Electricians who fit our 40 A lighting trunking have no quick way round a corner, a column or a change of level. They end up wiring a junction box on a ladder. I'd like a flexible length that plugs between two straight ones and turns anything up to a right angle, in any direction. It should use no more than 550 mm of the run, weigh under 1 kg and be no deeper than 45 mm front to back, since runs sit close to walls. We'd make 20,000 a year, as a mid-priced accessory. The hangers will hold the angle.

It carries three phases, neutral and earth at 400 V, 40 A continuously in 35 °C air, and 0.94 kA for one second in a fault. Earth has to make first and break last. IEC 61439-6 applies, with IP55 once joined. The fitter plugs it in by hand with the supply off, so 150 N at most. After that it's one fixing per joint, an ordinary tool and nothing loose to drop.

The ends must match our straight lengths, one plug and one socket, and the bodies must fit our 30 x 46 mm hangers. The socket is 28.4 x 44.4 mm inside and clear for 143 mm. Four 3 mm round pins sit in it at 9 mm pitch, 4.5 mm behind the middle, with their tips 110.5 mm in from the mouth. Each pin has a rubber sleeve, 6.4 mm over its lips, that seals in a 5.8 mm bore on the plug. The socket's front wall has a 5.3 mm notch for an M5 screw, its round end centred 12 mm in, on a seat 8.2 mm across and sunk 1.5 mm. The plug is 28 x 44 mm and stands 142 mm out.

---

**A corner in any direction**

The angle and the plane of the bend are both unknown until the fitter is on the ladder. Rigid elbows would need one part per angle and direction. A hinged box bends in one plane only. So I put a corrugated hose between two rigid ends and run insulated wires through it.

The hose has 125 mm free. At a right angle its radius is 125 / 1.57 = 80 mm. With 80 mm free the radius would be 51 mm, which is hard on stiff wires. The depth limit settles the bore. I take stock conduit of 29 mm bore and 34.5 mm outside, in a collar of 39 mm. The next stock size is 42.5 mm outside and would reach about 47 mm with the same collar, over the 45 mm allowed. The size below, about 23 mm, would take the wires but leave little room for slack.

For the fault, copper in XLPE needs 940 / 143 = 6.6 mm², so 6 mm² is too thin. Heat says the same. At 40 A and 20 °C a flexible 6 mm² wire loses up to 5.3 W per metre and a 10 mm² wire 3.1 W, and both lose more when warm. Lighting loads the neutral too, and the hose is sealed, so all five wires are 10 mm² fine-stranded copper. The four live wires take one full twist through the hose, so each lies partly inside and partly outside the bend. The earth wire runs beside them with 7.5 mm of slack. It is meant to be the last to go taut, but at a right angle that takes more.

**How long the rigid ends must be**

The socket end has to swallow 141.5 mm of plug. Add 1.5 mm of air, a 22.5 mm pin carrier, its 1.5 mm cover and 25 mm of hose adapter, and the long casing is 192 mm. The short casing holds 25 mm of adapter, a 2 mm seal and 41 mm of the plug's tail, 68 mm in all. With 53 mm of each adapter exposed, the useful length is 68 + 53 + 125 + 53 + 192 = 491 mm.

Both casings are 0.8 mm galvanised steel, stamped, folded, laser-welded along the seam and lacquered white. Earth faces stay bare. The adapters are injection-moulded PA6 V0, with cores from both ends and draft along the pull.

The plug is a steel tongue, 28 x 44 mm. The socket's sunk seat stands 1.5 mm into the bore, so the tongue needs a channel down its front. That also stops it entering back to front. A dish 5 mm deep in the same face holds the contact block. I press the tongue as an open channel from 1 mm DC01, so that punch and die reach both sides of these forms. A flat back is then laser-welded on and the whole is zinc-plated.

**One screw, and earth before anything live**

An M5 screw sits in a clinch nut in the tongue, 129.5 mm from the tip. The notch's end meets its shank and stops the joint just before the casings meet. The screw's tip is flared behind the nut, so it backs off three turns (2.4 mm) and stays captive. Its head then clears the incoming casing by 0.7 mm.

The screw bonds the two steels, but only once it is tight. Earth therefore also has a sprung finger, cut into the tongue's back, with a contact pip 120 mm from the tip. The socket's mouth reaches the pip 21.5 mm before home. The pins reach the jaws' lips 14 mm before home, so earth leads by 7.5 mm.

From the tongue, earth crosses three steel rivets into the short casing, then a riveted lug, the green-yellow wire and a second lug into the long casing. Each earth rivet clamps only casing, lug and a toothed conical washer. No plastic there can creep and loosen it.

**Gripping a 3 mm pin for years**

Each pin enters two jaws of silver-plated beryllium copper, 0.8 mm thick and 2.5 mm apart. The jaws alone press about 4 N: 3 x 138,000 x 0.213 x 0.25 / 18³. That is thin for 40 A. Thicker jaws would be stiffer but would reach yield sooner. I add a stainless clip over each pair, worth an estimated 13 N. The force closes through metal, so warm plastic cannot relax it.

Contacts lie in separate pockets of a PA6-GF30 V0 block, with walls about 1.7 mm thick between them. The plugging force goes from the contacts into a sill in the block, then through a moulded peg into a slot in the tongue's dish. At 150 N the peg sees 150 x 3.0 / 14.3 = 31 MPa in bending, against roughly 100 MPa for moist glass-filled nylon at room temperature. The peg's weld is to be tested. A second peg ties the pin carrier to the long casing, and the adapter's end backs the carrier's cover.

**Where water may go, and where it may not**

A face gasket would push the joint apart while the fitter reaches for a screwdriver. The rubber sleeves seal radially instead, so friction holds the joint until it is screwed. Water may get between tongue and casing, but meets nothing live there. The block's cover is welded on ultrasonically over a squeezed grommet, the carrier is a sealed bulkhead, and another grommet shuts the short casing. EPDM rings seal the hose and the spigots.

**Buying and building**

At 20,000 a year, press tools and moulds suit nearly every piece I make. Rubber profiles are compression moulded, and the pins are cut and flattened from wire. I buy the conduit, wire, lugs, washers, clinch nut and blind rivets.

All wires are terminated on the bench. The hose is built with seals, adapters and retaining clips, the earth wire is laid in, and the live wires are threaded through and twisted. The hose slides back while the pins go into the carrier, then comes up to it. Contacts, clips and grommet go into the block and its cover is welded. Both casings slide on, and the finished tongue goes over the block into the short casing. Rivets and pegs close everything. Each length is tested for pole order, earth continuity and insulation.

**Check against the brief**

- Run used: 491 mm of 550. Met.
- Depth: 39 mm over the collars, of 45. Met. The collars are wider than the 30 mm casings, so hangers go on the casings only, clear of the rivet heads, which stand 1.2 mm proud. On the short casing that leaves 14.6 mm at most, so I have to ask how wide the hangers are.
- Mass: 0.83 kg calculated, under 1 kg. Met.
- Right angle, any direction: missed so far, because of the earth wire. The hose gives an 80 mm radius. The wires' path is to be tested. An earth wire 7.5 mm off the axis, on the outside of the bend, would need about 12 mm more length. That exceeds its slack, so as drawn it must shift towards the middle or go taut before the live wires, and a strained earth wire could leave a casing without earth. The live wires' bundle lies 3.5 mm off the axis on the other side, so the earth wire needs (7.5 + 3.5) x 1.57 = 17 mm of slack to be the last to go taut. When the hose bends the other way, 17 + 12 = 29 mm must find room in it, with no bend tighter than 12 mm. The model marks waves for the wire, 8 mm to either side, but they take at least 211 mm between the adapters' forks, and the wire has 186.5 mm there. Whether it can lie in waves or has to twist with the live ones is still to be worked out, and the model doesn't have the slack. Before release the new lay must be tried at a right angle in every direction.
- 40 A at 35 °C: to be tested by a heat run.
- 0.94 kA for one second: the wires have the copper for it. The pins' flat tails only just do, at 940 / 6.8 = 138 A/mm² of 143, if they start no warmer than 90 °C. The jaws miss on paper: they carry 940 / 8 = 118 A/mm², and with about half copper's conductivity they bear some 143 x √0.5 = 101. They must be wider or thicker, about 9.3 mm² a pair, unless a sum of the heat flowing into the pin clears them. Then both are to be tested, and so are the earth joints.
- Earth first, last to break: met at the plug, by 7.5 mm. At the socket it rests on the straight length's own plug.
- Push of 150 N at most: estimated at 50 to 110 N. To be tested.
- One fixing, ordinary tool, nothing loose: met, with a captive slotted hexagon screw.
- 400 V, IP55 and the rest of IEC 61439-6: to be tested.
- Ends and hangers: drawn to the given sizes. Fit on real lengths is to be tested.
- Mid-priced: not costed.

Some weak spots stay open. There is no catch, so only friction holds a joint until its screw is tight; its grip is to be measured. The adapter's hollow end backs the carrier's cover only round its edge, so the cover's 1.5 mm plate bends when the joint is plugged, and that is to be worked out and tested at 150 N. The hose can swivel in its collars against the seals, and needs a stop to spare the wires. The earth wire bends on about 9 mm behind one lug, where 12 mm is usual, so the lug's angle or the fork's place must change. The beryllium copper's springback has to be tuned in the press tool.

design.py (build123d, millimetres) builds the pieces and their assembly, and ends with product, the parts list, where each made piece names the folder of its shop programs. Its other words: bodies: what moves as one, the first standing still; joins: how the copies of a body hold; joints: a tree, each at 0 in the pose drawn; after: joints that move first; holds_by: the pair that keeps a setting, or hand, or load; flexible: thin and springy; stops: copies that meet at the end of a range; order: each copy with the way it comes from, and how far; show: about six seconds of the product at work; stands: false if it is held, hung or bolted down; mounted: what a wall, door or bench holds; flexes: a piece that bends as the hinge; part_of: the larger machine; yearly: how many are made in a year; spec: the ratings, loads, sizes and flows of such a product; turn: leaves its place by turning; tools: tool points with their payload; harnesses: wires and cables with their ends, holds and runs, cut to length. Part 1 of 2:

FILE: design.py
"""Flexible length for 40 A lighting busbar trunking: three phases, neutral and earth."""
from math import cos, degrees, radians, sin, tan

from build123d import *


CASE_W, CASE_H, CASE_T, CASE_R = 30, 46, 0.8, 0.8
SHORT_L, LONG_L = 68, 192
PLAY = 0.2
CASE_BORE = CASE_W - 2 * CASE_T, CASE_H - 2 * CASE_T
PLUG_W, PLUG_H = (size - 2 * PLAY for size in CASE_BORE)
LOCK_X, JOINT_GAP = 12, 0.5  # the notch's end stops the joint before the casings meet
SEAT_D, NOTCH_W, NOTCH_LEAD = 8.2, 5.3, 1.5
WINDOW_X, WINDOW_L, WINDOW_H, WINDOW_R, WINDOW_DEEP = 39, 7.5, 13, 1, 1
SLOT_L, SLOT_H, SLOT_R = 3.5, 9, 0.5  # take the pegs of block and carrier
LABEL_T, RATING_LABEL, TYPE_LABEL = 0.2, (81, 36), (27, 6.5)
RATING_AT, TYPE_AT = (93, 0), (152.5, 10.5)

# Tongue, from its tip
TONGUE_T, TONGUE_R, TONGUE_OUT = 1, 2.2, 142
SUNK = 1.5  # tip, channel, groove and the rim of the dish
TIP_L, TIP_CUT = 9, 4
CHANNEL_L, CHANNEL_W, GROOVE_X, GROOVE_W = 131, 8.5, 120, 2
DISH_X, DISH_L, DISH_H, DISH_R, DISH_SLOPE, DISH_DEEP = 25, 9, 15, 1, 7.5, 5
VENT_D = 3.5
LEAD_L, LEAD_IN = 3, 1  # channel floor and back fall away at the tip, to find the next casing and its seat
TAIL_PROUD, TAIL_RAMP = 0.15, 2  # the tail fills the short casing's height
WELD_CORNER = 0.5  # an open corner that takes the bead
FINGER_X, FINGER_L, FINGER_W, FINGER_GAP = 75, 50, 24, 1.5  # earth finger in the back: makes first, breaks last
PIP_X, PIP_D, PIP_H = 120, 3, 1  # its contact point
SEAT_DEEP = SUNK
SCREW_X = TONGUE_OUT - LOCK_X - JOINT_GAP
SCREW_D, SCREW_PITCH, HEAD_AF, HEAD_H = 5, 0.8, 8, 3.7
DRIVE_W, DRIVE_DEEP = 1.2, 1.2
FACE_D, FACE_H = 7.8, 1
TEETH, TOOTH_ROOT, TOOTH_H = 24, 7.2, 0.3  # the head is undercut and bears on its teeth alone: they lock it and bite for earth
KEEPER_D, KEEPER_BORE, KEEPER_H, SCREW_BACK_OFF = 6, 2.6, 0.6, 2.4  # the flared hollow tip keeps the screw captive
NUT_D, NUT_H, NUT_HOLE, NUT_SHANK = 8.7, 2, 6.4, 0.9  # a self-clinching nut, whose knurled ring bites into the sheet
SCREW_L = CASE_T + TONGUE_T + NUT_H + SCREW_BACK_OFF

# Adapters, from the collar's mouth
DRAFT, WALL = 0.5, 2
COLLAR_D, COLLAR_L, COLLAR_BORE, COLLAR_LEAD = 39, 23, 36.1, 0.6
SNUG_X, SNUG_BORE = 12.5, 35  # centres the conduit on both sides of its seal
FLANGE_X, FLANGE_L, ADAPTER_OUT, ADAPTER_L, RIB_W, EDGE_R = 22.5, 4, 53, 78, 3, 0.8
THROAT_W, GLAND_WALL = 22, 2.4
GLAND_X, GLAND_W, GLAND_DEEP = 57, 3, 1.4
BED_X, BED_W, LEDGE_W, LEDGE_T = 59.5, 10.5, 3.2, 1.1  # holds earth lug and washer under their hole, on bare steel
FORK_L, FORK_H, FORK_GAP, FORK_Y = 6, 10, 5.6, -6  # grips the earth wire
PAD_W, PAD_HOLE = 8, 4.2  # pads fill the play under the rivets
TIP_X = ADAPTER_OUT + SHORT_L + TONGUE_OUT

# Rivets: from the collar's mouth, and from the middle of their face
RIVET_D, RIVET_HOLE, RIVET_HEAD, RIVET_RIM, RIVET_CROWN, RIVET_BULB = 4, 4.1, 8.4, 0.4, 1.2, 5.8
EARTH_RIVET = 70, 6
MALE_TOP, FEMALE_TOP, TONGUE_TOP = (72, -8.5), (70, 2), (86, -2)
ADAPTER_UNDER, TONGUE_UNDER = MALE_TOP, [(88, -6), (111, -6)]

# Earth joints: a crimp lug of the DIN 46234 form and a toothed conical washer to NF E 25-511
LUG_T, LUG_D, LUG_HOLE, LUG_NECK, LUG_PALM, LUG_L, LUG_ANGLE = 1.1, 10, 4.3, 6, 5.6, 16, 30
BARREL_D, BARREL_BORE, BARREL_L, BARREL_RISE = 6.7, 4.5, 8, 2.9
WASHER_D, WASHER_T = 10.2, 0.9

# Conduit, nominal width 29 to IEC 61386-23
CONDUIT_D, CONDUIT_BORE, CONDUIT_T, RING_PITCH, RING_W = 34.5, 29, 0.4, 2.5, 1.5
FREE_L, STRAIGHT_L, INSERTED, BEND = 125, 25, 20, 19
BEND_R = (FREE_L - STRAIGHT_L) / radians(BEND)
RETAINER_X, RETAINER_H, RETAINER_BORE, RETAINER_RIB, RETAINER_LEG = 8.75, 34.8, 30, 0.9, 4  # in the collar's back
RETAINER_T, RETAINER_BARB, RETAINER_SPINE = RING_PITCH + RETAINER_RIB, 0.5, 6.5

# Poles
POLES, PITCH = ("L1", "L2", "L3", "N"), 9
POLE_Y = 4.5  # behind the middle, clear of dish, screw and rivets
STUB_D, STUB_L, STUB_FLAT, STUB_LEAD = 3, 52, 14, 0.5  # the flat takes a weld of 10 and the strands' run-out
FLAT_T, FLAT_W, FLAT_BLEND = 1.2, 5.9, 3.6
CONTACT_T, CONTACT_R, CONTACT_W, CONTACT_H = 0.8, 1.6, 6.5, 7.5
JAW_L, JAW_W, JAW_GAP, TROUGH_L = 24, 5, 2.5, 16
FLARE_L, FLARE, LAND_L, CRANK_L = 2.5, 0.9, 7, 11
KEY_X, KEY_W, KEY_DEEP = 27.5, 2.6, 1.5  # notch for the cover's key
CLIP_T, CLIP_R, CLIP_L, CLIP_W, CLIP_H, CLIP_PRESS = 0.3, 1.2, 6.5, 6.5, 7, 0.2

# Insulators, from their nose wall; their z is the trunking's y
SKIN, END_WALL, POCKET_W, POCKET_R, TRAY_H = 1.5, 2, 7.3, 0.3, 38.4
WIRE_SLOT, WIRE_RISE, WIRE_GRIP, WIRE_IN = 6.4, 4.4, 0.5, 6
SHROUD_D, SHROUD_BORE, SHROUD_LEAD, STUB_HOLE = 8, 5.8, 0.4, 3.3
BLOCK_SHROUD, CARRIER_SHROUD = 7.5, 4
PEG_L, PEG_H, PEG_DEEP, PEG_GRIP = 3.2, 8.4, 7, 3.5
WELD_DEEP, WELD_BITE = 0.8, 0.15  # shear joints for the ultrasonic welds
BLOCK_X, JAW_X, CHAMBER_L, CHAMBER_H = 13.5, 3.5, 6, 35.8
SILL_X = JAW_X + JAW_L + TROUGH_L + PLAY
CHAMBER_X = SILL_X + WIRE_IN + END_WALL
BLOCK_L = CHAMBER_X + CHAMBER_L + END_WALL
BLOCK_FLOOR, BLOCK_RIM = POLE_Y + JAW_W / 2 - CONTACT_H, PLUG_W / 2 - TONGUE_T - PLAY - SKIN
CARRIER_L, CELL_H, STOPPER_L, STOPPER_BITE = 22.5, 8.2, 3, 0.04
CARRIER_FLOOR = POLE_Y - STUB_D / 2 - PLAY

# Seals at their free size
RING_SEAL_D, RING_SEAL_BORE, RING_SEAL_X, RING_SEAL_FOOT, RING_SEAL_CORD = 36, 29.4, 15, 0.8, 1.2
BEAD, BEAD_CREST, BEAD_LEAD, SQUEEZE = 2, 0.4, 0.55, 0.4
GROMMET_T, TONGUE_GROMMET_T, GROMMET_HOLE = 4, 6, 5.2
BLOCK_GROMMET = BLOCK_RIM - BLOCK_FLOOR, CHAMBER_H + SQUEEZE  # the cover squeezes it as it is welded down
GASKET_T, GASKET_L, GASKET_HOLE, GASKET_D, GASKET_LIP = 1.5, 9, 2.8, 5.4, 6.4
GASKET_LIPS, LIP_R = (-2.9, -1.3, 5.8, 7.8), 0.7

# Worked out
SHORT_END = ADAPTER_OUT + SHORT_L
TONGUE_L = TIP_X - ADAPTER_L - BEAD
SHORT_HOLES = [[(SHORT_END - x, y) for x, y in holes]  # front, top, underside
               for holes in ([(EARTH_RIVET[0], -EARTH_RIVET[1])], [MALE_TOP, TONGUE_TOP], [ADAPTER_UNDER, *TONGUE_UNDER])]
LONG_HOLES = [[(x - ADAPTER_OUT, y)] for x, y in (EARTH_RIVET, FEMALE_TOP, ADAPTER_UNDER)]
TONGUE_HOLES = [(TIP_X - x, y, side) for side, holes in ((1, [TONGUE_TOP]), (-1, TONGUE_UNDER)) for x, y in holes]
GLAND = PLUG_W - 2 * GLAND_DEEP, PLUG_H - 2 * GLAND_DEEP
BED_FLOOR = CASE_W / 2 - CASE_T - LUG_T - WASHER_T - PLAY / 2
CARRIER_X = ADAPTER_L + SKIN + CARRIER_L
BULKHEAD_X = CARRIER_L - GLAND_W - END_WALL
BLOCK_FOOT = SUNK + TONGUE_T + 2 * PLAY - PLUG_W / 2
BLOCK_PEG = DISH_X - BLOCK_X, 0, DISH_DEEP - PLUG_W / 2
CARRIER_PEG = CARRIER_X - ADAPTER_OUT - WINDOW_X, 0, WINDOW_DEEP - CASE_W / 2
BLOCK_WIRE, CARRIER_WIRE = BLOCK_FLOOR + WIRE_RISE, POLE_Y - STUB_D / 2 + WIRE_RISE
CLIP_X = FLARE_L + LAND_L / 2
POLE_ROW = [(k - (len(POLES) - 1) / 2) * PITCH for k in range(len(POLES))]
JAW_LINE = [(0, (JAW_GAP + CONTACT_T) / 2 + FLARE), (FLARE_L, (JAW_GAP + CONTACT_T) / 2),
            (FLARE_L + LAND_L, (JAW_GAP + CONTACT_T) / 2),
            (FLARE_L + LAND_L + CRANK_L, (CONTACT_W - CONTACT_T) / 2), (JAW_L, (CONTACT_W - CONTACT_T) / 2)]
TROUGH_LINE = [(side * (CONTACT_W - CONTACT_T) / 2, z)
               for side, z in ((-1, CONTACT_H), (-1, CONTACT_T / 2), (1, CONTACT_T / 2), (1, CONTACT_H))]
BACK_LINE = [(0, TONGUE_T / 2 + LEAD_IN), (TIP_L, TONGUE_T / 2), (TONGUE_L, TONGUE_T / 2)]
FINGER_SIDE = [(FINGER_X + FINGER_L, FINGER_W / 2), (FINGER_X, FINGER_W / 2), (FINGER_X, FINGER_W / 2 + FINGER_GAP),
               (FINGER_X + FINGER_L + FINGER_GAP, FINGER_W / 2 + FINGER_GAP)]
FINGER_SLOT = FINGER_SIDE + [(x, -y) for x, y in FINGER_SIDE[::-1]]
LUG_BEND = Pos(LUG_PALM, 0, LUG_T / 2) * Rot(0, -LUG_ANGLE, 0)
BARREL = LUG_BEND * Pos(LUG_L - LUG_PALM, 0, BARREL_RISE)
TIP_CORNER = [(0, TIP_CUT - PLUG_H / 2), (0, -PLUG_H / 2), (TIP_CUT + SUNK, -PLUG_H / 2)]
CLIP_LEG = [((CLIP_W - CLIP_T) / 2, CLIP_T / 2), ((JAW_GAP + CLIP_T) / 2 + CONTACT_T - CLIP_PRESS, CONTACT_H - JAW_W / 2),
            (JAW_GAP / 2 + CONTACT_T + 2 * CLIP_T, CLIP_H)]
CLIP_LINE = [(-y, z) for y, z in CLIP_LEG[::-1]] + CLIP_LEG
FROM_LEFT, FROM_FOOT = (Align.MIN, Align.CENTER), (Align.CENTER, Align.MIN)


def tongue_form(inset):
    """The solid inside the tongue's outer face (inset 0) or inner face (inset one thickness)."""
    mitre = inset * tan(radians(22.5))
    floor, rim = GROOVE_W / 2 + mitre, GROOVE_W / 2 + mitre + SUNK
    lip = SUNK * (1 - LEAD_L / TIP_L)
    stations = [(0, SUNK + LEAD_IN, SUNK), (LEAD_L, lip, lip), (TIP_L, 0, 0),
                (GROOVE_X - rim, 0, 0), (GROOVE_X - floor, SUNK, SUNK), (GROOVE_X + floor, SUNK, SUNK), (GROOVE_X + rim, 0, 0),
                (TONGUE_OUT, 0, 0), (TONGUE_OUT + TAIL_RAMP, 0, -TAIL_PROUD), (TONGUE_L - TAIL_RAMP, 0, -TAIL_PROUD), (TONGUE_L, 0, 0)]
    sunk = Plane.XZ.offset(PLUG_W / 2 - SUNK - inset)
    with BuildPart() as form:
        for x, front, sides in stations:
            with BuildSketch(Plane.YZ.offset(x)):
                with Locations((front + inset - PLUG_W / 2, 0)):
                    RectangleRounded(2 * PLUG_W, PLUG_H - 2 * (sides + inset), TONGUE_R - inset, align=FROM_LEFT)
        loft(ruled=True)
        with BuildSketch(sunk):  # channel for the seat of the next casing
            SlotCenterToCenter(2 * CHANNEL_L, CHANNEL_W + 2 * mitre)
        extrude(amount=2 * SUNK, taper=-45, mode=Mode.SUBTRACT)
        for deep, grown in ((DISH_DEEP, mitre / 2), (SUNK, DISH_SLOPE + mitre * 1.5), (-SUNK, DISH_SLOPE + mitre + 2 * SUNK)):
            with BuildSketch(sunk.offset(SUNK - deep)):  # dish that holds the contact block
                with Locations((DISH_X, 0)):
                    RectangleRounded(DISH_L + 2 * grown, DISH_H + 2 * grown, DISH_R + grown)
        loft(ruled=True, mode=Mode.SUBTRACT)
    return form.part


def make_tongue():
    # pressed as a channel, closed by a welded back and zinc-plated as one
    with BuildPart() as tongue:
        add(tongue_form(0))
        add(tongue_form(TONGUE_T), mode=Mode.SUBTRACT)
        with BuildSketch():  # the flanges' edges carry the back
            with Locations((0, PLUG_W / 2 - TONGUE_T)):
                Polygon((0, -LEAD_IN), (TIP_L, 0), (TONGUE_L, 0), (TONGUE_L, 2 * PLUG_W), (0, 2 * PLUG_W), align=None)
        extrude(amount=PLUG_H, both=True, mode=Mode.SUBTRACT)
        with BuildSketch(Plane.XZ):
            Polygon(*TIP_CORNER, align=None)
        extrude(amount=PLUG_W, both=True, mode=Mode.SUBTRACT)
        with BuildSketch(Plane.XZ):
            with Locations((DISH_X, 0)):
                RectangleRounded(SLOT_L, SLOT_H, SLOT_R)
            with Locations((SCREW_X, 0)):
                Circle(NUT_HOLE / 2)
        extrude(amount=PLUG_W, mode=Mode.SUBTRACT)
        for x, y, side, d in ((DISH_X, 0, 1, VENT_D), *[(*hole, RIVET_HOLE) for hole in TONGUE_HOLES]):
            with BuildSketch():
                with Locations((x, y)):
                    Circle(d / 2)
            extrude(amount=side * PLUG_H, mode=Mode.SUBTRACT)
    return tongue.part


def back_edges():
    """The lower and upper edge of the tongue's back: from the tip, they follow the flanges round the groove."""
    half, floor = PLUG_H / 2 - WELD_CORNER, GROOVE_W / 2 + WELD_CORNER * tan(radians(22.5))
    edge = [(TIP_L, half), (GROOVE_X - floor - SUNK, half), (GROOVE_X - floor, half - SUNK),
            (GROOVE_X + floor, half - SUNK), (GROOVE_X + floor + SUNK, half), (TONGUE_L, half)]
    return [TIP_CORNER[0], (0.4 * TIP_L, 0.6 * SUNK - half), *[(x, -z) for x, z in edge]], [(0, half - SUNK), *edge]


def make_tongue_back():
    lower, upper = back_edges()
    with BuildPart() as back:
        with BuildSketch(Plane.XZ):
            add(strip_section(BACK_LINE, TONGUE_T, TONGUE_T))
        extrude(amount=PLUG_H / 2, both=True)
        with BuildSketch():
            Polygon(*lower, *upper[::-1], align=None)
        extrude(amount=TONGUE_T + LEAD_IN, mode=Mode.INTERSECT)
        with BuildSketch() as slot:
            Polygon(*FINGER_SLOT[::-1], align=None)
            fillet(slot.vertices(), SLOT_R)
        extrude(amount=TONGUE_T, mode=Mode.SUBTRACT)
        for face, mode in ((0, Mode.ADD), (TONGUE_T, Mode.SUBTRACT)):
            with BuildSketch(Plane.XY.offset(face - PIP_H)):
                with Locations((PIP_X, 0)):
                    Circle(PIP_D / 2)
            extrude(amount=PIP_H, taper=-45, mode=mode)
    return back.part


def casing(length, front_holes, top_holes, under_holes):
    # folded from strip; its butt seam underneath is laser-welded tight
    with BuildPart() as tube:
        with BuildSketch(Plane.YZ):
            RectangleRounded(CASE_W, CASE_H, CASE_R + CASE_T)
            RectangleRounded(*CASE_BORE, CASE_R, mode=Mode.SUBTRACT)
        extrude(amount=length)
        for plane, holes, side in ((Plane.XZ, front_holes, 1), (Plane.XY, top_holes, 1), (Plane.XY, under_holes, -1)):
            with BuildSketch(plane):
                with Locations(*holes):
                    Circle(RIVET_HOLE / 2)
            extrude(amount=side * CASE_H, mode=Mode.SUBTRACT)
    return tube.part


def make_short_casing():
    return casing(SHORT_L, *SHORT_HOLES)


def make_long_casing():
    with BuildPart() as sleeve:
        add(casing(LONG_L, *LONG_HOLES))
        for face, mode in ((CASE_W / 2 - CASE_T, Mode.ADD), (CASE_W / 2, Mode.SUBTRACT)):  # both sides of the embosses
            with BuildSketch(Plane.XZ.offset(face - SEAT_DEEP)):
                with Locations((LONG_L - LOCK_X, 0)):
                    Circle(SEAT_D / 2)
            extrude(amount=SEAT_DEEP, taper=-45, mode=mode)
            with BuildSketch(Plane.XZ.offset(face - WINDOW_DEEP)):
                with Locations((WINDOW_X, 0)):
                    RectangleRounded(WINDOW_L, WINDOW_H, WINDOW_R)
            extrude(amount=WINDOW_DEEP, taper=-45, mode=mode)
        with BuildSketch(Plane.XZ):
            with Locations((WINDOW_X, 0)):
                RectangleRounded(SLOT_L, SLOT_H, SLOT_R)
            with Locations((LONG_L, 0)):  # notch for the next length's M5 screw
                SlotCenterToCenter(2 * LOCK_X, NOTCH_W)
                RegularPolygon(NOTCH_W / 2 + NOTCH_LEAD, 4)
        extrude(amount=CASE_W, mode=Mode.SUBTRACT)
    return sleeve.part


def label(size):
    with BuildPart() as film:
        with BuildSketch():
            RectangleRounded(*size, 1)
        extrude(amount=LABEL_T)
    return film.part


def make_rating_label():
    return label(RATING_LABEL)


def make_type_label():
    return label(TYPE_LABEL)


def drafted_section(w, h, r):
    """A rounded rectangle whose top and bottom fall away from the mould's parting."""
    low = h / 2 - w / 2 * tan(radians(DRAFT))
    with BuildSketch() as section:
        Polygon((w / 2, low), (0, h / 2), (-w / 2, low), (-w / 2, -low), (0, -h / 2), (w / 2, -low), align=None)
        fillet(section.vertices().filter_by(lambda v: abs(v.X) > 1), r)
    return section.sketch


def collar_room():
    with BuildPart() as room:
        with BuildSketch(Plane.YZ):
            Circle(COLLAR_BORE / 2)
        extrude(amount=SNUG_X - SKIN, taper=DRAFT)
        extrude(room.faces().sort_by(Axis.X)[-1], WALL, taper=18)  # lead-in for the seal
        with BuildSketch(Plane.YZ.offset(SNUG_X - SKIN)):
            Circle(SNUG_BORE / 2)
        extrude(amount=COLLAR_L - WALL - SNUG_X + SKIN, taper=DRAFT)
        with BuildSketch(Plane.YZ):
            Circle(COLLAR_BORE / 2 + COLLAR_LEAD)
        extrude(amount=WALL, taper=25)
        with BuildSketch(Plane.YZ):  # two square ledges for the retainer's barbs
            with Locations((1, 0)):
                Rectangle(RETAINER_LEG + PLAY - 1, COLLAR_BORE + PLAY, align=FROM_LEFT)
        extrude(amount=RETAINER_X + RETAINER_T / 2 + PLAY, taper=DRAFT)
        with BuildSketch(Plane.YZ.offset(COLLAR_L - WALL)):  # throat
            Circle(CONDUIT_D / 2)
            Rectangle(THROAT_W, COLLAR_D, mode=Mode.INTERSECT)
        extrude(amount=2 * WALL, taper=DRAFT)
    return room.part


def spigot_room():
    slope, start = tan(radians(DRAFT)), COLLAR_L + WALL
    end_wall = WALL - PLAY - (ADAPTER_L - FEMALE_TOP[0]) * slope  # with its pad, a full wall under each rivet
    grown = 2 * (ADAPTER_L - start) * slope
    with BuildPart() as room:
        for wall, wide_end, narrow_end in ((end_wall, ADAPTER_L, BED_X), (GLAND_WALL, BED_X, start)):
            with BuildSketch(Plane.YZ.offset(wide_end)):
                RectangleRounded(PLUG_W - 2 * wall, PLUG_H - 2 * wall, 1)
            extrude(amount=narrow_end - wide_end, taper=DRAFT)
        with BuildSketch(Plane.YZ.offset(start)):  # two ledges behind the earth washer
            with Locations(*[(-BED_FLOOR, EARTH_RIVET[1] + side * WASHER_D / 2) for side in (1, -1)]):
                Rectangle(2 * LEDGE_T + grown, LEDGE_W + grown)
        extrude(amount=ADAPTER_L - start, taper=DRAFT, mode=Mode.SUBTRACT)
        with BuildSketch(Plane.YZ.offset(start)):  # they rise to a fork
            with Locations(*[(FORK_H / 2 - BED_FLOOR, EARTH_RIVET[1] + side * (FORK_GAP + WALL) / 2) for side in (1, -1)]):
                RectangleRounded(FORK_H, WALL, 0.8)
        extrude(amount=FORK_L, taper=DRAFT, mode=Mode.SUBTRACT)
    return room.part


def lug_bed():
    """The lug's palm comes out through the window and lies down on its washer in the round end."""
    x, z = EARTH_RIVET
    with BuildPart() as bed:
        with BuildSketch(Plane.XZ.offset(BED_FLOOR)):
            with Locations((x, z)):
                Circle(BED_W / 2)
            with Locations((BED_X, z)):
                Rectangle(x - BED_X, BED_W, align=FROM_LEFT)
        extrude(amount=WALL)
        with BuildSketch(Plane.XZ.offset(BED_FLOOR)):
            with Locations((BED_X, z)):
                Rectangle(x - BED_X - BED_W / 2, BED_W, align=FROM_LEFT)
        extrude(amount=-WALL)
    return bed.part


def retainer_window():
    with BuildPart() as window:
        with BuildSketch(Plane.XZ):
            with Locations((RETAINER_X, 0)):
                Rectangle(RETAINER_T + PLAY / 2, RETAINER_H + PLAY / 2)
        extrude(amount=-COLLAR_D / 2 - 1, taper=-DRAFT)
    return window.part


def adapter_body():
    with BuildPart() as body:
        with BuildSketch(Plane.XZ):
            with Locations((FLANGE_X, 0)):
                Rectangle(FLANGE_L, CASE_H, align=FROM_LEFT)
        extrude(amount=CASE_W / 2, both=True, taper=DRAFT)
        fillet(body.edges().filter_by(Axis.X).filter_by(lambda e: abs(e.center().Y) > 1), 2)
        fillet(body.edges().filter_by(lambda e: abs(e.center().Y) > 1 and e.center().X > FLANGE_X + FLANGE_L - 1), EDGE_R)
        with BuildSketch(Plane.XZ) as collar:
            Rectangle(COLLAR_L, COLLAR_D / 2, align=Align.MIN)
            fillet(collar.vertices().sort_by_distance((0, 0, 0))[-1], 1.5)
        revolve(axis=Axis.X)
        with BuildSketch(Plane.YZ.offset(COLLAR_L)):
            add(drafted_section(PLUG_W, PLUG_H, 1.2))
        extrude(amount=ADAPTER_L - COLLAR_L)
        with BuildSketch(Plane.YZ.offset(ADAPTER_OUT)):  # ribs: the casing stops against them
            RectangleRounded(CASE_W, RIB_W, EDGE_R)
        extrude(amount=COLLAR_L + WALL - ADAPTER_OUT)
        for x, proud in ((MALE_TOP[0] - PAD_W / 2 - WALL, PLAY), (ADAPTER_L - WALL, PLAY), (ADAPTER_L, -PLAY)):  # ramped pads
            with BuildSketch(Plane.YZ.offset(x)):
                add(drafted_section(PLUG_W - 2 * WALL, PLUG_H + 2 * proud, 0.5))
        loft(ruled=True)
        with BuildSketch(Plane.YZ.offset(GLAND_X)):
            Rectangle(CASE_W, CASE_H)
            add(drafted_section(*GLAND, 0.5), mode=Mode.SUBTRACT)
        extrude(amount=GLAND_W / 2, both=True, mode=Mode.SUBTRACT)
    return body.part


def make_adapter():
    with BuildPart() as adapter:
        add(adapter_body())
        for room in (collar_room(), spigot_room(), lug_bed(), retainer_window()):
            add(room, mode=Mode.SUBTRACT)
        for holes, side in (([FEMALE_TOP, ADAPTER_UNDER], 1), ([MALE_TOP], -1)):  # it lies upside down at the male end
            with BuildSketch():
                with Locations(*holes):
                    Circle(PAD_HOLE / 2)
            extrude(amount=side * CASE_H, mode=Mode.SUBTRACT)
    return adapter.part


def along(s):
    """The place on the conduit's axis, s from the mouth of the male end's collar."""
    turn = degrees((min(max(s, STRAIGHT_L), FREE_L) - STRAIGHT_L) / BEND_R)
    return Pos(min(s, STRAIGHT_L), 0, -BEND_R) * Rot(0, turn, 0) * Pos(max(s - FREE_L, 0), 0, BEND_R)


def corrugated(inset):
    """The solid inside the conduit's outer face (inset 0) or inner face (inset one wall)."""
    root = CONDUIT_BORE / 2 + CONDUIT_T - inset
    with BuildPart() as ring:
        with BuildSketch():
            with Locations((0, CONDUIT_D / 2 - inset - 2)):
                SlotOverall(4, RING_W - 2 * inset, rotation=90)
        revolve(axis=Axis.X)
    count = round((FREE_L + 2 * INSERTED) / RING_PITCH)
    with BuildPart() as hose:
        with BuildSketch(Plane.YZ.offset(STRAIGHT_L)) as start:
            Circle(root)
        extrude(amount=-STRAIGHT_L - INSERTED)
        revolve(start.sketch.faces(), Axis((STRAIGHT_L, 0, -BEND_R), (0, 1, 0)), BEND)
        with BuildSketch(along(FREE_L) * Plane.YZ.location):
            Circle(root)
        extrude(amount=INSERTED)
        with Locations(*[along((k + 0.5) * RING_PITCH - INSERTED) for k in range(count)]):
            add(ring.part)
    return hose.part


def make_conduit():
    with BuildPart() as conduit:
        add(corrugated(0))
        add(corrugated(CONDUIT_T), mode=Mode.SUBTRACT)
    return conduit.part


def make_conduit_seal():
    """Its foot stands in a groove of the conduit, and its cord is squeezed between two crests and the collar."""
    with BuildPart() as seal:
        with BuildSketch(Plane.XZ):
            with Locations(((RING_SEAL_D - RING_SEAL_CORD) / 2, 0)):
                Circle(RING_SEAL_CORD / 2)
            with Locations((RING_SEAL_BORE / 2, 0)):
                Rectangle((RING_SEAL_D - RING_SEAL_CORD - RING_SEAL_BORE) / 2, RING_SEAL_FOOT, align=FROM_LEFT)
        revolve(axis=Axis.Z)
    return seal.part


def retainer_groove():
    with BuildPart() as groove:
        with BuildSketch():
            Circle(CONDUIT_D / 2 + PLAY)
            Rectangle(2 * RETAINER_SPINE, COLLAR_D)
        extrude(amount=RETAINER_T / 2 - RETAINER_RIB, both=True)
    return groove.part


def make_conduit_retainer():
    """A horseshoe clip that snaps flush into the collar's window; its two ribs stand in two grooves of the conduit."""
    with BuildPart() as clip:
        with BuildSketch():
            Circle(COLLAR_D / 2)
            Rectangle(COLLAR_D, RETAINER_H, align=FROM_LEFT, mode=Mode.INTERSECT)
            Circle(RETAINER_H / 2 + RETAINER_BARB)  # the barbs' lead-in
            Rectangle(RETAINER_LEG, RETAINER_H + 2 * RETAINER_BARB, align=FROM_LEFT)
            with Locations((-RETAINER_LEG, 0)):
                Rectangle(COLLAR_D, COLLAR_D, align=FROM_LEFT, mode=Mode.INTERSECT)
                Circle(RETAINER_BORE / 2 + RETAINER_BARB, mode=Mode.SUBTRACT)  # room for the legs to close
            Circle(RETAINER_BORE / 2, mode=Mode.SUBTRACT)
        extrude(amount=RETAINER_T / 2, both=True)
        add(retainer_groove(), mode=Mode.SUBTRACT)
    return clip.part


def bead():
    """A plate that seals in a casing; both flanks of its rim are ramps for the casing's edge."""
    with BuildPart() as plate:
        for z, low in ((-BEAD, BEAD_LEAD), (-BEAD_CREST, 0), (BEAD_CREST, 0), (BEAD, BEAD_LEAD)):
            with BuildSketch(Plane.XY.offset(z / 2)):
                RectangleRounded(*[size + 2 * (SQUEEZE - low) for size in CASE_BORE], CASE_R + SQUEEZE - low)
        loft(ruled=True)
    return plate.part


def make_casing_seal():
    with BuildPart() as seal:
        add(bead())
        with BuildSketch():
            add(drafted_section(*GLAND, 0.5))
        extrude(amount=BEAD, both=True, mode=Mode.SUBTRACT)
    return seal.part


def row(x):
    return Locations(*[(x, y) for y in POLE_ROW])


def make_tongue_grommet():
    """Shuts the short casing between adapter and tongue, and grips the four live wires."""
    with BuildPart() as part:
        add(bead())
        with BuildSketch():
            RectangleRounded(THROAT_W - 2 * PLAY, PLUG_H - 2 * WALL, 1)
        extrude(amount=TONGUE_GROMMET_T / 2, both=True)
        with row(CARRIER_WIRE):
            Cylinder(GROMMET_HOLE / 2, TONGUE_GROMMET_T, mode=Mode.SUBTRACT)
    return part.part


def make_block_grommet():
    """Lies squeezed in the chamber behind the block's pockets."""
    with BuildPart() as part:
        with BuildSketch():
            with Locations((BLOCK_FLOOR - PLAY, 0)):
                RectangleRounded(*BLOCK_GROMMET, POCKET_R, align=FROM_LEFT)
            with row(BLOCK_WIRE):
                Circle(GROMMET_HOLE / 2, mode=Mode.SUBTRACT)
        extrude(amount=GROMMET_T / 2, both=True)
    return part.part


def peg_seat(length, under, peg, steel_t):
    """Two ribs that stand on the steel, and between them a socket in which the peg bottoms."""
    x, _, z = peg
    mouth = z + PEG_DEEP - PEG_GRIP
    with BuildPart() as seat:
        with BuildSketch(Plane.XY.offset(under)):
            with Locations(*[(1, side * (PEG_H + SKIN + PLAY) / 2) for side in (1, -1)]):
                Rectangle(length, SKIN, align=FROM_LEFT)
        extrude(amount=z + steel_t + PLAY - under, taper=DRAFT)
        with BuildSketch(Plane.XY.offset(under)):
            with Locations((x, 0)):
                Rectangle(PEG_L + 2 * SKIN, PEG_H + SKIN)
        extrude(amount=mouth - under, taper=DRAFT)
        with BuildSketch(Plane.XY.offset(mouth)):
            with Locations((x, 0)):
                RectangleRounded(PEG_L - 2 * WELD_BITE, PEG_H - 2 * WELD_BITE, SLOT_R)
        extrude(amount=PEG_GRIP, taper=DRAFT, mode=Mode.SUBTRACT)
    return seat.part


def shrouds(length):
    """A tube round each pole, in which a sleeve of the joint gasket seals."""
    outer, inner, lean = SHROUD_D / 2, SHROUD_BORE / 2, length * tan(radians(DRAFT))
    with BuildPart() as tube:
        with BuildSketch():
            Polygon((PLAY, inner - lean), (PLAY, outer), (-length, outer - lean), (-length, inner + SHROUD_LEAD),
                    (2 * SHROUD_LEAD - length, inner), align=None)
        revolve(axis=Axis.X)
    with BuildPart() as tubes:
        with Locations(*[(0, y, POLE_Y) for y in POLE_ROW]):
            add(tube.part)
    return tubes.part


def slots(x, z, width, reach):
    """A round-bottomed slot for each wire, reaching both ways from x."""
    with BuildPart() as part:
        with BuildSketch(Plane.YZ.offset(x)):
            with Locations(*[(y, z) for y in POLE_ROW]):
                Circle(width / 2)
                Trapezoid(width + 2 * PLUG_W * tan(radians(DRAFT)), PLUG_W, 90 + DRAFT, align=FROM_FOOT)
        extrude(amount=reach, both=True)
    return part.part


def make_peg():
    """Goes through the slot in the steel, is welded home in its socket, and takes the plugging force both ways."""
    with BuildPart() as peg:
        with BuildSketch():
            RectangleRounded(PEG_L, PEG_H, SLOT_R)
        extrude(amount=PEG_DEEP, taper=DRAFT)
        chamfer(peg.edges().group_by(Axis.Z)[-1], 0.4)
    return peg.part


def tray_body():
    with BuildPart() as body:
        with BuildSketch(Plane.XY.offset(BLOCK_RIM)):
            RectangleRounded(BLOCK_L, TRAY_H, 0.8, align=FROM_LEFT)
        extrude(amount=BLOCK_FOOT - BLOCK_RIM, taper=DRAFT)
    return body.part


def tray():
    """On two runners, with a pocket for each pole and a chamber for the grommet."""
    with BuildPart() as part:
        add(tray_body())
        with BuildSketch(Plane.XY.offset(BLOCK_FOOT)):
            Rectangle(3 * BLOCK_L, TRAY_H - 2 * SKIN)
        extrude(amount=BLOCK_FLOOR - SKIN - BLOCK_FOOT, taper=DRAFT, mode=Mode.SUBTRACT)
        with BuildSketch(Plane.XY.offset(BLOCK_RIM)):
            with row(CHAMBER_X / 2):
                RectangleRounded(CHAMBER_X - 2 * END_WALL, POCKET_W, POCKET_R)
            with Locations((CHAMBER_X, 0)):
                RectangleRounded(CHAMBER_L, CHAMBER_H, POCKET_R, align=FROM_LEFT)
        extrude(amount=BLOCK_FLOOR - BLOCK_RIM, taper=DRAFT, mode=Mode.SUBTRACT)
    return part.part


def make_contact_block():
    nest = [JAW_X + CLIP_X + side * (CLIP_L / 2 + PLAY + SKIN / 2) for side in (1, -1)]
    with BuildPart() as block:
        add(tray())
        add([peg_seat(BLOCK_L - END_WALL, BLOCK_FLOOR - SKIN, BLOCK_PEG, TONGUE_T), shrouds(BLOCK_SHROUD)])
        with BuildSketch(Plane.XY.offset(BLOCK_FLOOR)):  # two sills nest the clips, a third takes the plugging force
            with Locations(*[(x, 0) for x in (*nest, SILL_X + SKIN / 2)]):
                Rectangle(SKIN, TRAY_H - SKIN)
        extrude(amount=WIRE_RISE - WIRE_SLOT / 2)
        add([slots(x - END_WALL / 2, BLOCK_WIRE, WIRE_SLOT, END_WALL) for x in (CHAMBER_X, BLOCK_L)], mode=Mode.SUBTRACT)
        with Locations(*[Pos(0, y, POLE_Y) * Rot(0, -90, 0) for y in POLE_ROW]):
            CounterSinkHole(STUB_HOLE / 2, (SHROUD_BORE - PLAY) / 2, JAW_X, 90)
    return block.part


def make_block_cover():
    """Plugs pockets and chamber; its fingers key the contacts and grip the wires."""
    plug = CHAMBER_X / 2, CHAMBER_X - 2 * (END_WALL - WELD_BITE), POCKET_W + 2 * WELD_BITE, BLOCK_RIM - WELD_DEEP
    grip = CHAMBER_X - END_WALL / 2, END_WALL + 2 * PLAY, WIRE_SLOT + 2 * WELD_BITE, BLOCK_WIRE + WIRE_SLOT / 2 - WIRE_GRIP
    key = JAW_X + KEY_X, KEY_W - 3 * PLAY, POCKET_W - 2 * PLAY, BLOCK_FLOOR + CONTACT_H - KEY_DEEP + PLAY
    with BuildPart() as lid:
        with BuildSketch(Plane.XY.offset(BLOCK_RIM)):
            RectangleRounded(BLOCK_L, TRAY_H, 0.8, align=FROM_LEFT)
        extrude(amount=SKIN, taper=2 * DRAFT)
        with BuildSketch(Plane.XY.offset(BLOCK_RIM)):
            with Locations((CHAMBER_X + CHAMBER_L / 2, 0)):
                RectangleRounded(CHAMBER_L + 2 * WELD_BITE, CHAMBER_H + 2 * WELD_BITE, POCKET_R)
        extrude(amount=-WELD_DEEP, taper=DRAFT)
        for x, thick, wide, tip in (plug, grip, key):
            with BuildSketch(Plane.XY.offset(BLOCK_RIM)):
                with row(x):
                    RectangleRounded(thick, wide, POCKET_R)
            extrude(amount=tip - BLOCK_RIM, taper=DRAFT)
    return lid.part


def cells(grown):
    with BuildSketch() as section:
        with Locations(*[(y, CARRIER_FLOOR + CELL_H / 2) for y in POLE_ROW]):
            RectangleRounded(POCKET_W + 2 * grown, CELL_H + 2 * grown, POCKET_R + grown)
    return section.sketch


def make_stub_carrier():
    """A sealed bulkhead with a closed cell for each pole; the stubs go in from the dry side, their wires welded on."""
    with BuildPart() as carrier:
        with BuildSketch(Plane.YZ.offset(BULKHEAD_X)):
            RectangleRounded(PLUG_H, PLUG_W, 1)
        extrude(amount=END_WALL)
        with BuildSketch(Plane.YZ.offset(CARRIER_L)):  # seat of the casing seal
            add(drafted_section(*GLAND, 0.5), rotation=90)
            with Locations((0, SKIN - GLAND[0] / 2)):
                RectangleRounded(GLAND[1] - 2 * SKIN, CARRIER_FLOOR + GLAND[0] / 2 - 2 * SKIN, 1, align=FROM_FOOT, mode=Mode.SUBTRACT)
        extrude(amount=-GLAND_W)
        for wide, high in ((2 * (POLE_ROW[-1] + SKIN) + POCKET_W, CELL_H + 2 * SKIN), (PLUG_H - PLAY, SKIN)):  # body, guide ribs
            with BuildSketch(Plane.YZ.offset(BULKHEAD_X)):
                with Locations((0, CARRIER_FLOOR + CELL_H / 2)):
                    RectangleRounded(wide, high, 0.5)
            extrude(amount=-BULKHEAD_X, taper=DRAFT)
        add([peg_seat(BULKHEAD_X, CARRIER_FLOOR - SKIN + PLAY, CARRIER_PEG, CASE_T), shrouds(CARRIER_SHROUD)])
        with BuildSketch(Pos(*CARRIER_PEG) * Pos(0, 0, PEG_DEEP)):  # cored out between the two ledges that stop the peg
            RectangleRounded(PEG_L - 1, PEG_H - 2 * SKIN, SLOT_R)
        extrude(amount=CARRIER_FLOOR - SKIN - CARRIER_PEG[2] - PEG_DEEP, taper=DRAFT, mode=Mode.SUBTRACT)
        with BuildSketch(Plane.YZ.offset(CARRIER_L)):
            add(cells(0))
        extrude(amount=SKIN - CARRIER_L, taper=DRAFT, mode=Mode.SUBTRACT)
        with Locations(*[Pos(0, y, POLE_Y) * Rot(0, -90, 0) for y in POLE_ROW]):
            Hole(STUB_HOLE / 2, SKIN)
    return carrier.part


def make_carrier_cover():
    """A comb that grips the wires; its stoppers stand behind the stubs, and the adapter stands behind it."""
    with BuildPart() as comb:
        with BuildSketch(Plane.YZ.offset(CARRIER_L)):
            RectangleRounded(PLUG_H, PLUG_W, 1)
        extrude(amount=SKIN)
        with BuildSketch(Plane.YZ.offset(CARRIER_L)):
            add(cells(STOPPER_BITE))
        extrude(amount=-STOPPER_L, taper=DRAFT)
        add(slots(CARRIER_L, CARRIER_WIRE, WIRE_SLOT - WIRE_GRIP - PLAY, STOPPER_L), mode=Mode.SUBTRACT)
    return comb.part


def make_joint_gasket():
    """Four sleeves on a web. They insulate the stubs from shroud to shroud; their lips seal radially and don't push the joint apart."""
    with BuildPart() as sleeve:
        with BuildSketch(Plane.XZ):
            with Locations((0, PLAY - CARRIER_SHROUD)):
                Rectangle(GASKET_D / 2, GASKET_L + CARRIER_SHROUD - PLAY, align=Align.MIN)
            with Locations(*[(GASKET_LIP / 2 - LIP_R, z) for z in GASKET_LIPS]):
                Circle(LIP_R)
        revolve(axis=Axis.Z)
    with BuildPart() as gasket:
        with BuildSketch():
            with Locations((POLE_Y, 0)):
                SlotCenterToCenter(2 * POLE_ROW[-1], SHROUD_D, rotation=90)
        extrude(amount=GASKET_T)
        with row(POLE_Y):
            add(sleeve.part)
            Cylinder(GASKET_HOLE / 2, 2 * GASKET_L, mode=Mode.SUBTRACT)
    return gasket.part


def strip_section(line, t, r):
    """Bent strip, seen on its edge."""
    with BuildSketch() as section:
        with BuildLine():
            FilletPolyline(*line, radius=r + t / 2)
        trace(line_width=t)
    return section.sketch


def make_contact():
    """Two flared jaws on a trough, in which the wire is welded."""
    with BuildPart() as contact:
        with BuildSketch(Plane.XY.offset(CONTACT_H - JAW_W / 2)):
            add(strip_section(JAW_LINE, CONTACT_T, CONTACT_R))
        extrude(amount=JAW_W / 2, both=True)
        mirror(about=Plane.XZ)
        with BuildSketch(Plane.YZ.offset(JAW_L)):
            add(strip_section(TROUGH_LINE, CONTACT_T, CONTACT_R))
        extrude(amount=TROUGH_L)
        with Locations((KEY_X, 0, CONTACT_H)):
            Box(KEY_W, 2 * CONTACT_W, 2 * KEY_DEEP, mode=Mode.SUBTRACT)
    return contact.part


def make_pressure_clip():
    """Its waist presses the jaws together at the height of the stub."""
    with BuildPart() as clip:
        with BuildSketch(Plane.YZ):
            add(strip_section(CLIP_LINE, CLIP_T, CLIP_R))
        extrude(amount=CLIP_L / 2, both=True)
    return clip.part


def make_stub():
    """Round conductor, as in a straight length; its tail is flattened for the weld."""
    with BuildPart() as stub:
        with BuildSketch(Plane.YZ.offset(STUB_L - STUB_FLAT - FLAT_BLEND)):
            Circle(STUB_D / 2)
        with BuildSketch(Plane.YZ.offset(STUB_L - STUB_FLAT)):
            with Locations((0, (FLAT_T - STUB_D) / 2)):
                SlotOverall(FLAT_W, FLAT_T)
        loft()
        rod, flat = stub.faces().filter_by(Plane.YZ).sort_by(Axis.X)
        extrude(flat, STUB_FLAT)
        extrude(rod, STUB_L - STUB_FLAT - FLAT_BLEND)
        chamfer(stub.edges().group_by(Axis.X)[0], STUB_LEAD)
    return stub.part


def make_earth_lug():
    neck = (LUG_BEND * Pos(LUG_L - LUG_PALM - BARREL_L + 1, 0, 0)).position
    with BuildPart() as lug:
        with BuildSketch(Plane.XZ):
            add(strip_section([(LUG_NECK / 2, LUG_T / 2), (LUG_PALM, LUG_T / 2), (neck.X, neck.Z)], LUG_T, LUG_T))
        extrude(amount=LUG_NECK / 2, both=True)
        for plane, d, hole, length in ((Plane.XY, LUG_D, LUG_HOLE, LUG_T), (BARREL * Plane.YZ.location, BARREL_D, BARREL_BORE, -BARREL_L)):
            with BuildSketch(plane):
                Circle(d / 2)
                Circle(hole / 2, mode=Mode.SUBTRACT)
            extrude(amount=length)
    return lug.part


def make_earth_washer():
    """As pressed flat: it spreads the rivet's bulb over the lug and keeps the pressure."""
    with BuildPart() as washer:
        with BuildSketch():
            Circle(WASHER_D / 2)
            Circle(LUG_HOLE / 2, mode=Mode.SUBTRACT)
        extrude(amount=WASHER_T)
    return washer.part


def blind_rivet(grip):
    """Sealed blind rivet, as set."""
    shank, head, bulb, end = RIVET_D / 2, RIVET_HEAD / 2, RIVET_BULB / 2, -grip - RIVET_D
    with BuildPart() as rivet:
        with BuildSketch(Plane.XZ):
            with BuildLine():
                Polyline((head, RIVET_RIM), (head, 0), (shank, 0), (shank, -grip), (bulb, -grip), (bulb, -grip - 1),
                         (shank, -grip - 2.5), (shank, end), (0, end), (0, RIVET_CROWN))
                TangentArc((0, RIVET_CROWN), (head, RIVET_RIM), tangent=(1, 0))
            make_face()
        revolve(axis=Axis.Z)
    return rivet.part


def make_rivet():
    return blind_rivet(CASE_T + WALL)


def make_earth_rivet():
    return blind_rivet(CASE_T + LUG_T + WASHER_T)


def make_tongue_rivet():
    return blind_rivet(CASE_T + PLAY - TAIL_PROUD + TONGUE_T)


def screw(tip_d, tip_h):
    """M5 with a slotted hexagon head, whose toothed washer face fits the seat of the next casing."""
    with BuildPart() as part:
        with BuildSketch(Plane.XY.offset(FACE_H)):
            RegularPolygon(HEAD_AF / 2, 6, major_radius=False, rotation=90)
        extrude(amount=HEAD_H - FACE_H)
        with BuildSketch():
            Polygon(*[Vector((TOOTH_ROOT if k % 2 else FACE_D) / 2, 0).rotate(Axis.Z, 180 * k / TEETH) for k in range(2 * TEETH)], align=None)
        extrude(amount=FACE_H)
        with BuildSketch():
            Circle((TOOTH_ROOT + PLAY / 2) / 2)
        extrude(amount=TOOTH_H, taper=45, mode=Mode.SUBTRACT)
        with BuildSketch(Plane.XY.offset(TOOTH_H)):
            Circle(SCREW_D / 2)
        extrude(amount=-SCREW_L - TOOTH_H)
        with BuildSketch(Plane.XY.offset(-SCREW_L)):
            Circle(tip_d / 2)
            Circle(KEEPER_BORE / 2, mode=Mode.SUBTRACT)
        extrude(amount=-tip_h)
        with Locations((0, 0, HEAD_H)):
            Box(2 * HEAD_AF, DRIVE_W, 2 * DRIVE_DEEP, mode=Mode.SUBTRACT)
    return part.part


def make_locking_screw():
    return screw(KEEPER_D, KEEPER_H)


def make_clinch_nut():
    with BuildPart() as nut:
        for d, z in ((NUT_D, NUT_H), (NUT_HOLE, -NUT_SHANK)):
            with BuildSketch():
                Circle(d / 2)
                Circle(SCREW_D / 2, mode=Mode.SUBTRACT)
            extrude(amount=z)
    return nut.part

AXIS_Z = BEND_R * (1 - cos(radians(BEND))) + (ADAPTER_OUT + LONG_L) * sin(radians(BEND)) + CASE_H / 2 * cos(radians(BEND))
MALE = Pos(0, 0, AXIS_Z)
FEMALE = MALE * along(FREE_L)
TURNED, FRONT, BACK, ACROSS = Rot(0, 180, 0), Rot(90, 0, 0), Rot(-90, 0, 0), Plane.YZ.location
ENDS = [MALE * TURNED, FEMALE]
TONGUE = MALE * Pos(-TIP_X, 0, 0)
SLEEVE = FEMALE * Pos(ADAPTER_OUT, 0, 0)
BLOCK = TONGUE * Pos(BLOCK_X, 0, 0) * BACK
CARRIER = FEMALE * Pos(CARRIER_X, 0, 0) * TURNED * BACK
SCREW = TONGUE * Pos(SCREW_X, SUNK - CASE_T - PLUG_W / 2, 0) * FRONT
CONTACTS = [BLOCK * Pos(JAW_X, y, BLOCK_FLOOR) for y in POLE_ROW]
STUBS = [CARRIER * Pos(CARRIER_L - STOPPER_L - STUB_L, -y, POLE_Y) for y in POLE_ROW]
LUGS = [end * Pos(EARTH_RIVET[0], CASE_T - CASE_W / 2, EARTH_RIVET[1]) * TURNED * BACK for end in ENDS]
GLANDS = [*[end * Pos(GLAND_X, 0, 0) for end in ENDS], FEMALE * Pos(CARRIER_X - CARRIER_L + GLAND_W / 2, 0, 0)]
ON_TOP, UNDER = Pos(0, 0, CASE_H / 2), Pos(0, 0, -CASE_H / 2) * TURNED

if __name__ == "__main__":
    adapter, lug, washer, peg = make_adapter(), make_earth_lug(), make_earth_washer(), make_peg()
    rivet, earth_rivet, tongue_rivet = make_rivet(), make_earth_rivet(), make_tongue_rivet()
    contact, clip, stub = make_contact(), make_pressure_clip(), make_stub()
    casing_seal, conduit_seal, retainer = make_casing_seal(), make_conduit_seal(), make_conduit_retainer()
    assembly = Compound(children=[
        TONGUE * make_tongue(),  # Tongue-1
        TONGUE * Pos(0, PLUG_W / 2, 0) * FRONT * make_tongue_back(),  # Tongue back-1
        SCREW * Pos(0, 0, -CASE_T - TONGUE_T) * TURNED * make_clinch_nut(),  # Clinch nut-1
        SCREW * make_locking_screw(),  # Locking screw-1
        MALE * Pos(-SHORT_END, 0, 0) * make_short_casing(),  # Short casing-1
        SLEEVE * make_long_casing(),  # Long casing-1
        SLEEVE * FRONT * Pos(*RATING_AT, CASE_W / 2) * make_rating_label(),  # Rating label-1
        SLEEVE * FRONT * Pos(*TYPE_AT, CASE_W / 2) * make_type_label(),  # Type label-1
        MALE * make_conduit(),  # Conduit-1
        *[end * adapter for end in ENDS],  # Adapter
        *[end * Pos(RING_SEAL_X, 0, 0) * ACROSS * conduit_seal for end in ENDS],  # Conduit seal
        *[end * Pos(RETAINER_X, 0, 0) * ACROSS * retainer for end in ENDS],  # Conduit retainer
        *[place * ACROSS * casing_seal for place in GLANDS],  # Casing seal
        BLOCK * make_contact_block(),  # Contact block-1
        BLOCK * make_block_cover(),  # Block cover-1
        BLOCK * Pos(*BLOCK_PEG) * peg,  # Block peg-1
        TONGUE * Pos(BLOCK_X + CHAMBER_X + CHAMBER_L / 2, 0, 0) * ACROSS * make_block_grommet(),  # Block grommet-1
        ENDS[0] * Pos(ADAPTER_L + BEAD / 2, 0, 0) * ACROSS * make_tongue_grommet(),  # Tongue grommet-1
        *[place * contact for place in CONTACTS],  # Contact
        *[place * Pos(CLIP_X, 0, 0) * clip for place in CONTACTS],  # Pressure clip
        CARRIER * make_stub_carrier(),  # Stub carrier-1
        CARRIER * make_carrier_cover(),  # Carrier cover-1
        CARRIER * Pos(*CARRIER_PEG) * peg,  # Carrier peg-1
        *[place * stub for place in STUBS],  # Stub
        FEMALE * Pos(CARRIER_X + CARRIER_SHROUD, 0, 0) * ACROSS * make_joint_gasket(),  # Joint gasket-1
        *[place * lug for place in LUGS],  # Earth lug
        *[place * Pos(0, 0, LUG_T) * washer for place in LUGS],  # Earth washer
        *[place * Pos(0, 0, -CASE_T) * TURNED * earth_rivet for place in LUGS],  # Earth rivet
        MALE * Pos(-MALE_TOP[0], MALE_TOP[1]) * ON_TOP * rivet,  # Rivet-1
        MALE * Pos(-ADAPTER_UNDER[0], ADAPTER_UNDER[1]) * UNDER * rivet,  # Rivet-2
        FEMALE * Pos(*FEMALE_TOP) * ON_TOP * rivet,  # Rivet-3
        FEMALE * Pos(*ADAPTER_UNDER) * UNDER * rivet,  # Rivet-4
        *[TONGUE * Pos(x, y) * (ON_TOP if side > 0 else UNDER) * tongue_rivet for x, y, side in TONGUE_HOLES],  # Tongue rivet
    ])


def point(place, *at):
    return [round(v, 3) for v in (place * Pos(*at)).position]


def way(place, *to):
    return [round(v, 5) for v in (place * Pos(*to)).position - place.position]


def copies(name, count=len(POLES)):
    return [f"{name}-{k + 1}" for k in range(count)]


def made(name, material, finish, **more):
    return {name: {"folder": name.lower().replace(" ", "_"), "material": material, "finish": finish, **more}}


def rivets(kind, material, grams):
    return {"bought": f"sealed {kind}, white dome head", "material": material, "finish": "white paint", "grams": grams, "set": True}


def put(names, side, travel, **more):
    return {"put": names, "from": side, "travel": travel, **more}


def welded(copy, place, *at):
    return {"on": copy, "by": "weld", "at": point(place, *at), "out": way(place, 1, 0, 0)}


def hold(place, *at, **more):
    return {"at": point(place, *at), "along": way(place, 1, 0, 0), **more}


STEEL, DRAWN_STEEL, INSULATOR = "galvanised steel DX51D", "steel DC01", "PA6-GF30 V0"
OUT, IN, UP, DOWN = (way(FEMALE, *to) for to in ((1, 0, 0), (-1, 0, 0), (0, 0, 1), (0, 0, -1)))
LEFT, RIGHT, AHEAD, BEHIND, ABOVE, BELOW = [-1, 0, 0], [1, 0, 0], [0, -1, 0], [0, 1, 0], [0, 0, 1], [0, 0, -1]
HOME, SLACKENED = -360 * CASE_T / SCREW_PITCH, 360 * SCREW_BACK_OFF / SCREW_PITCH
AMPS, PLUGGING = 40, 150
WAYS = list(zip(POLES, POLE_ROW))
COLOURS = "brown", "black", "grey", "blue"
BUNDLE_Y, WAVE_Y, WAVE_H = 3.5, -7.5, 8
EARTH_WAVE = [point(MALE * along(k * FREE_L / 5), 0, WAVE_Y, WAVE_H * (-1) ** k) for k in range(6)]

product = {
    "name": "Flexible busbar trunking length, 40 A",
    "yearly": 20000,
    "pieces": {
        **made("Tongue", DRAWN_STEEL, "zinc steel"),
        **made("Tongue back", DRAWN_STEEL, "zinc steel"),
        **made("Short casing", STEEL, "white paint"),
        **made("Long casing", STEEL, "white paint"),
        **made("Rating label", "PET", "white plastic"),
        **made("Type label", "PET", "white plastic"),
        **made("Adapter", "PA6 V0", "white plastic"),
        **made("Conduit retainer", INSULATOR, "white plastic"),
        **made("Conduit seal", "rubber EPDM", "black rubber"),
        **made("Casing seal", "rubber EPDM", "black rubber"),
        **made("Block grommet", "rubber EPDM", "black rubber"),
        **made("Tongue grommet", "rubber EPDM", "black rubber"),
        **made("Joint gasket", "rubber EPDM", "grey rubber"),  # a soft, self-lubricating insulation compound
        **made("Contact block", INSULATOR, "dark grey plastic"),
        **made("Block cover", INSULATOR, "dark grey plastic"),
        **made("Stub carrier", INSULATOR, "white plastic"),
        **made("Carrier cover", INSULATOR, "white plastic"),
        **made("Block peg", INSULATOR, "dark grey plastic", folder="peg"),
        **made("Carrier peg", INSULATOR, "white plastic", folder="peg"),
        **made("Contact", "beryllium copper", "silver"),  # the high-conductivity grade CuNi2Be
        **made("Pressure clip", "stainless spring steel 301", "stainless steel", flexible=True),
        **made("Stub", "copper ETP", "tin"),
        **made("Locking screw", "cold-heading steel C10C", "zinc steel", set=True),
        "Clinch nut": {"bought": "CLINCH M5"},
        "Conduit": {"bought": "corrugated conduit NW29, PA6 V0, cut to 165", "material": "PA6 V0",
                    "finish": "#4c4c4c plastic", "grams": 20, "flexible": True},
        "Earth lug": {"bought": "crimp ring lug 10 mm2, M4, angled 30 degrees", "material": "copper ETP", "finish": "tin", "grams": 2.3},
        "Earth washer": {"bought": "toothed conical contact washer M4", "material": "spring steel", "finish": "zinc steel", "grams": 0.5},
        "Rivet": rivets("aluminium blind rivet 4 x 8, soft-setting", "aluminium 5052-H32", 0.7),
        "Earth rivet": rivets("steel blind rivet 4 x 8, grip 2.8", "mild steel", 1.3),
        "Tongue rivet": rivets("steel blind rivet 4 x 8, grip 1.8", "mild steel", 1.3),
    },
    "bodies": {
        "male end": ["Tongue-1"],
        "female end": ["Adapter-2", "Conduit seal-2", "Conduit retainer-2", "Casing seal-2", "Casing seal-3", "Long casing-1",
                       "Rating label-1", "Type label-1", "Stub carrier-1", "Carrier cover-1", "Carrier peg-1", *copies("Stub"),
                       "Joint gasket-1", "Earth lug-2", "Earth washer-2", "Earth rivet-2", "Rivet-3", "Rivet-4"],
        "screw": ["Locking screw-1"],
    },
    "joins": [
        ["Tongue back-1", "Tongue-1", "weld"],  # laser
        ["Block cover-1", "Contact block-1", "weld"],  # ultrasonic
        ["Block peg-1", "Contact block-1", "weld"], ["Carrier peg-1", "Stub carrier-1", "weld"],  # ultrasonic
        ["Clinch nut-1", "Tongue-1", "press"], ["Carrier cover-1", "Stub carrier-1", "press"], ["Joint gasket-1", "Stub carrier-1", "press"],
        *[[clip, contact, "clamp"] for clip, contact in zip(copies("Pressure clip"), copies("Contact"))],
        *[[f"Conduit retainer-{k}", f"Adapter-{k}", "snap"] for k in (1, 2)],
        *[[seal, "Conduit-1", "press"] for seal in copies("Conduit seal", 2)],  # stretched on
        ["Rating label-1", "Long casing-1", "glue"], ["Type label-1", "Long casing-1", "glue"],
    ],
    "joints": [
        # the conduit bends along its whole length
        {"name": "bend", "type": "ball", "on": "male end", "moves": "female end", "at": point(MALE * along(FREE_L / 2), 0, 0, 0),
         "axis": RIGHT, "range": {"tilt": [-90, 90], "lean": [BEND - 90, BEND + 90], "turn": [-5, 5]},
         "flexes": "Conduit-1", "holds_by": "hand"},  # it springs back; in a run the trunking's hangers hold it
        {"name": "lock", "type": "screw", "on": "male end", "moves": "screw", "at": point(SCREW, 0, 0, 0), "axis": AHEAD,
         "pitch": SCREW_PITCH, "range": [HOME, SLACKENED]},
    ],
    "stops": [{"joint": "lock", "at": HOME, "between": ["Locking screw-1", "Tongue-1"]},
              {"joint": "lock", "at": SLACKENED, "between": ["Locking screw-1", "Clinch nut-1"]}],
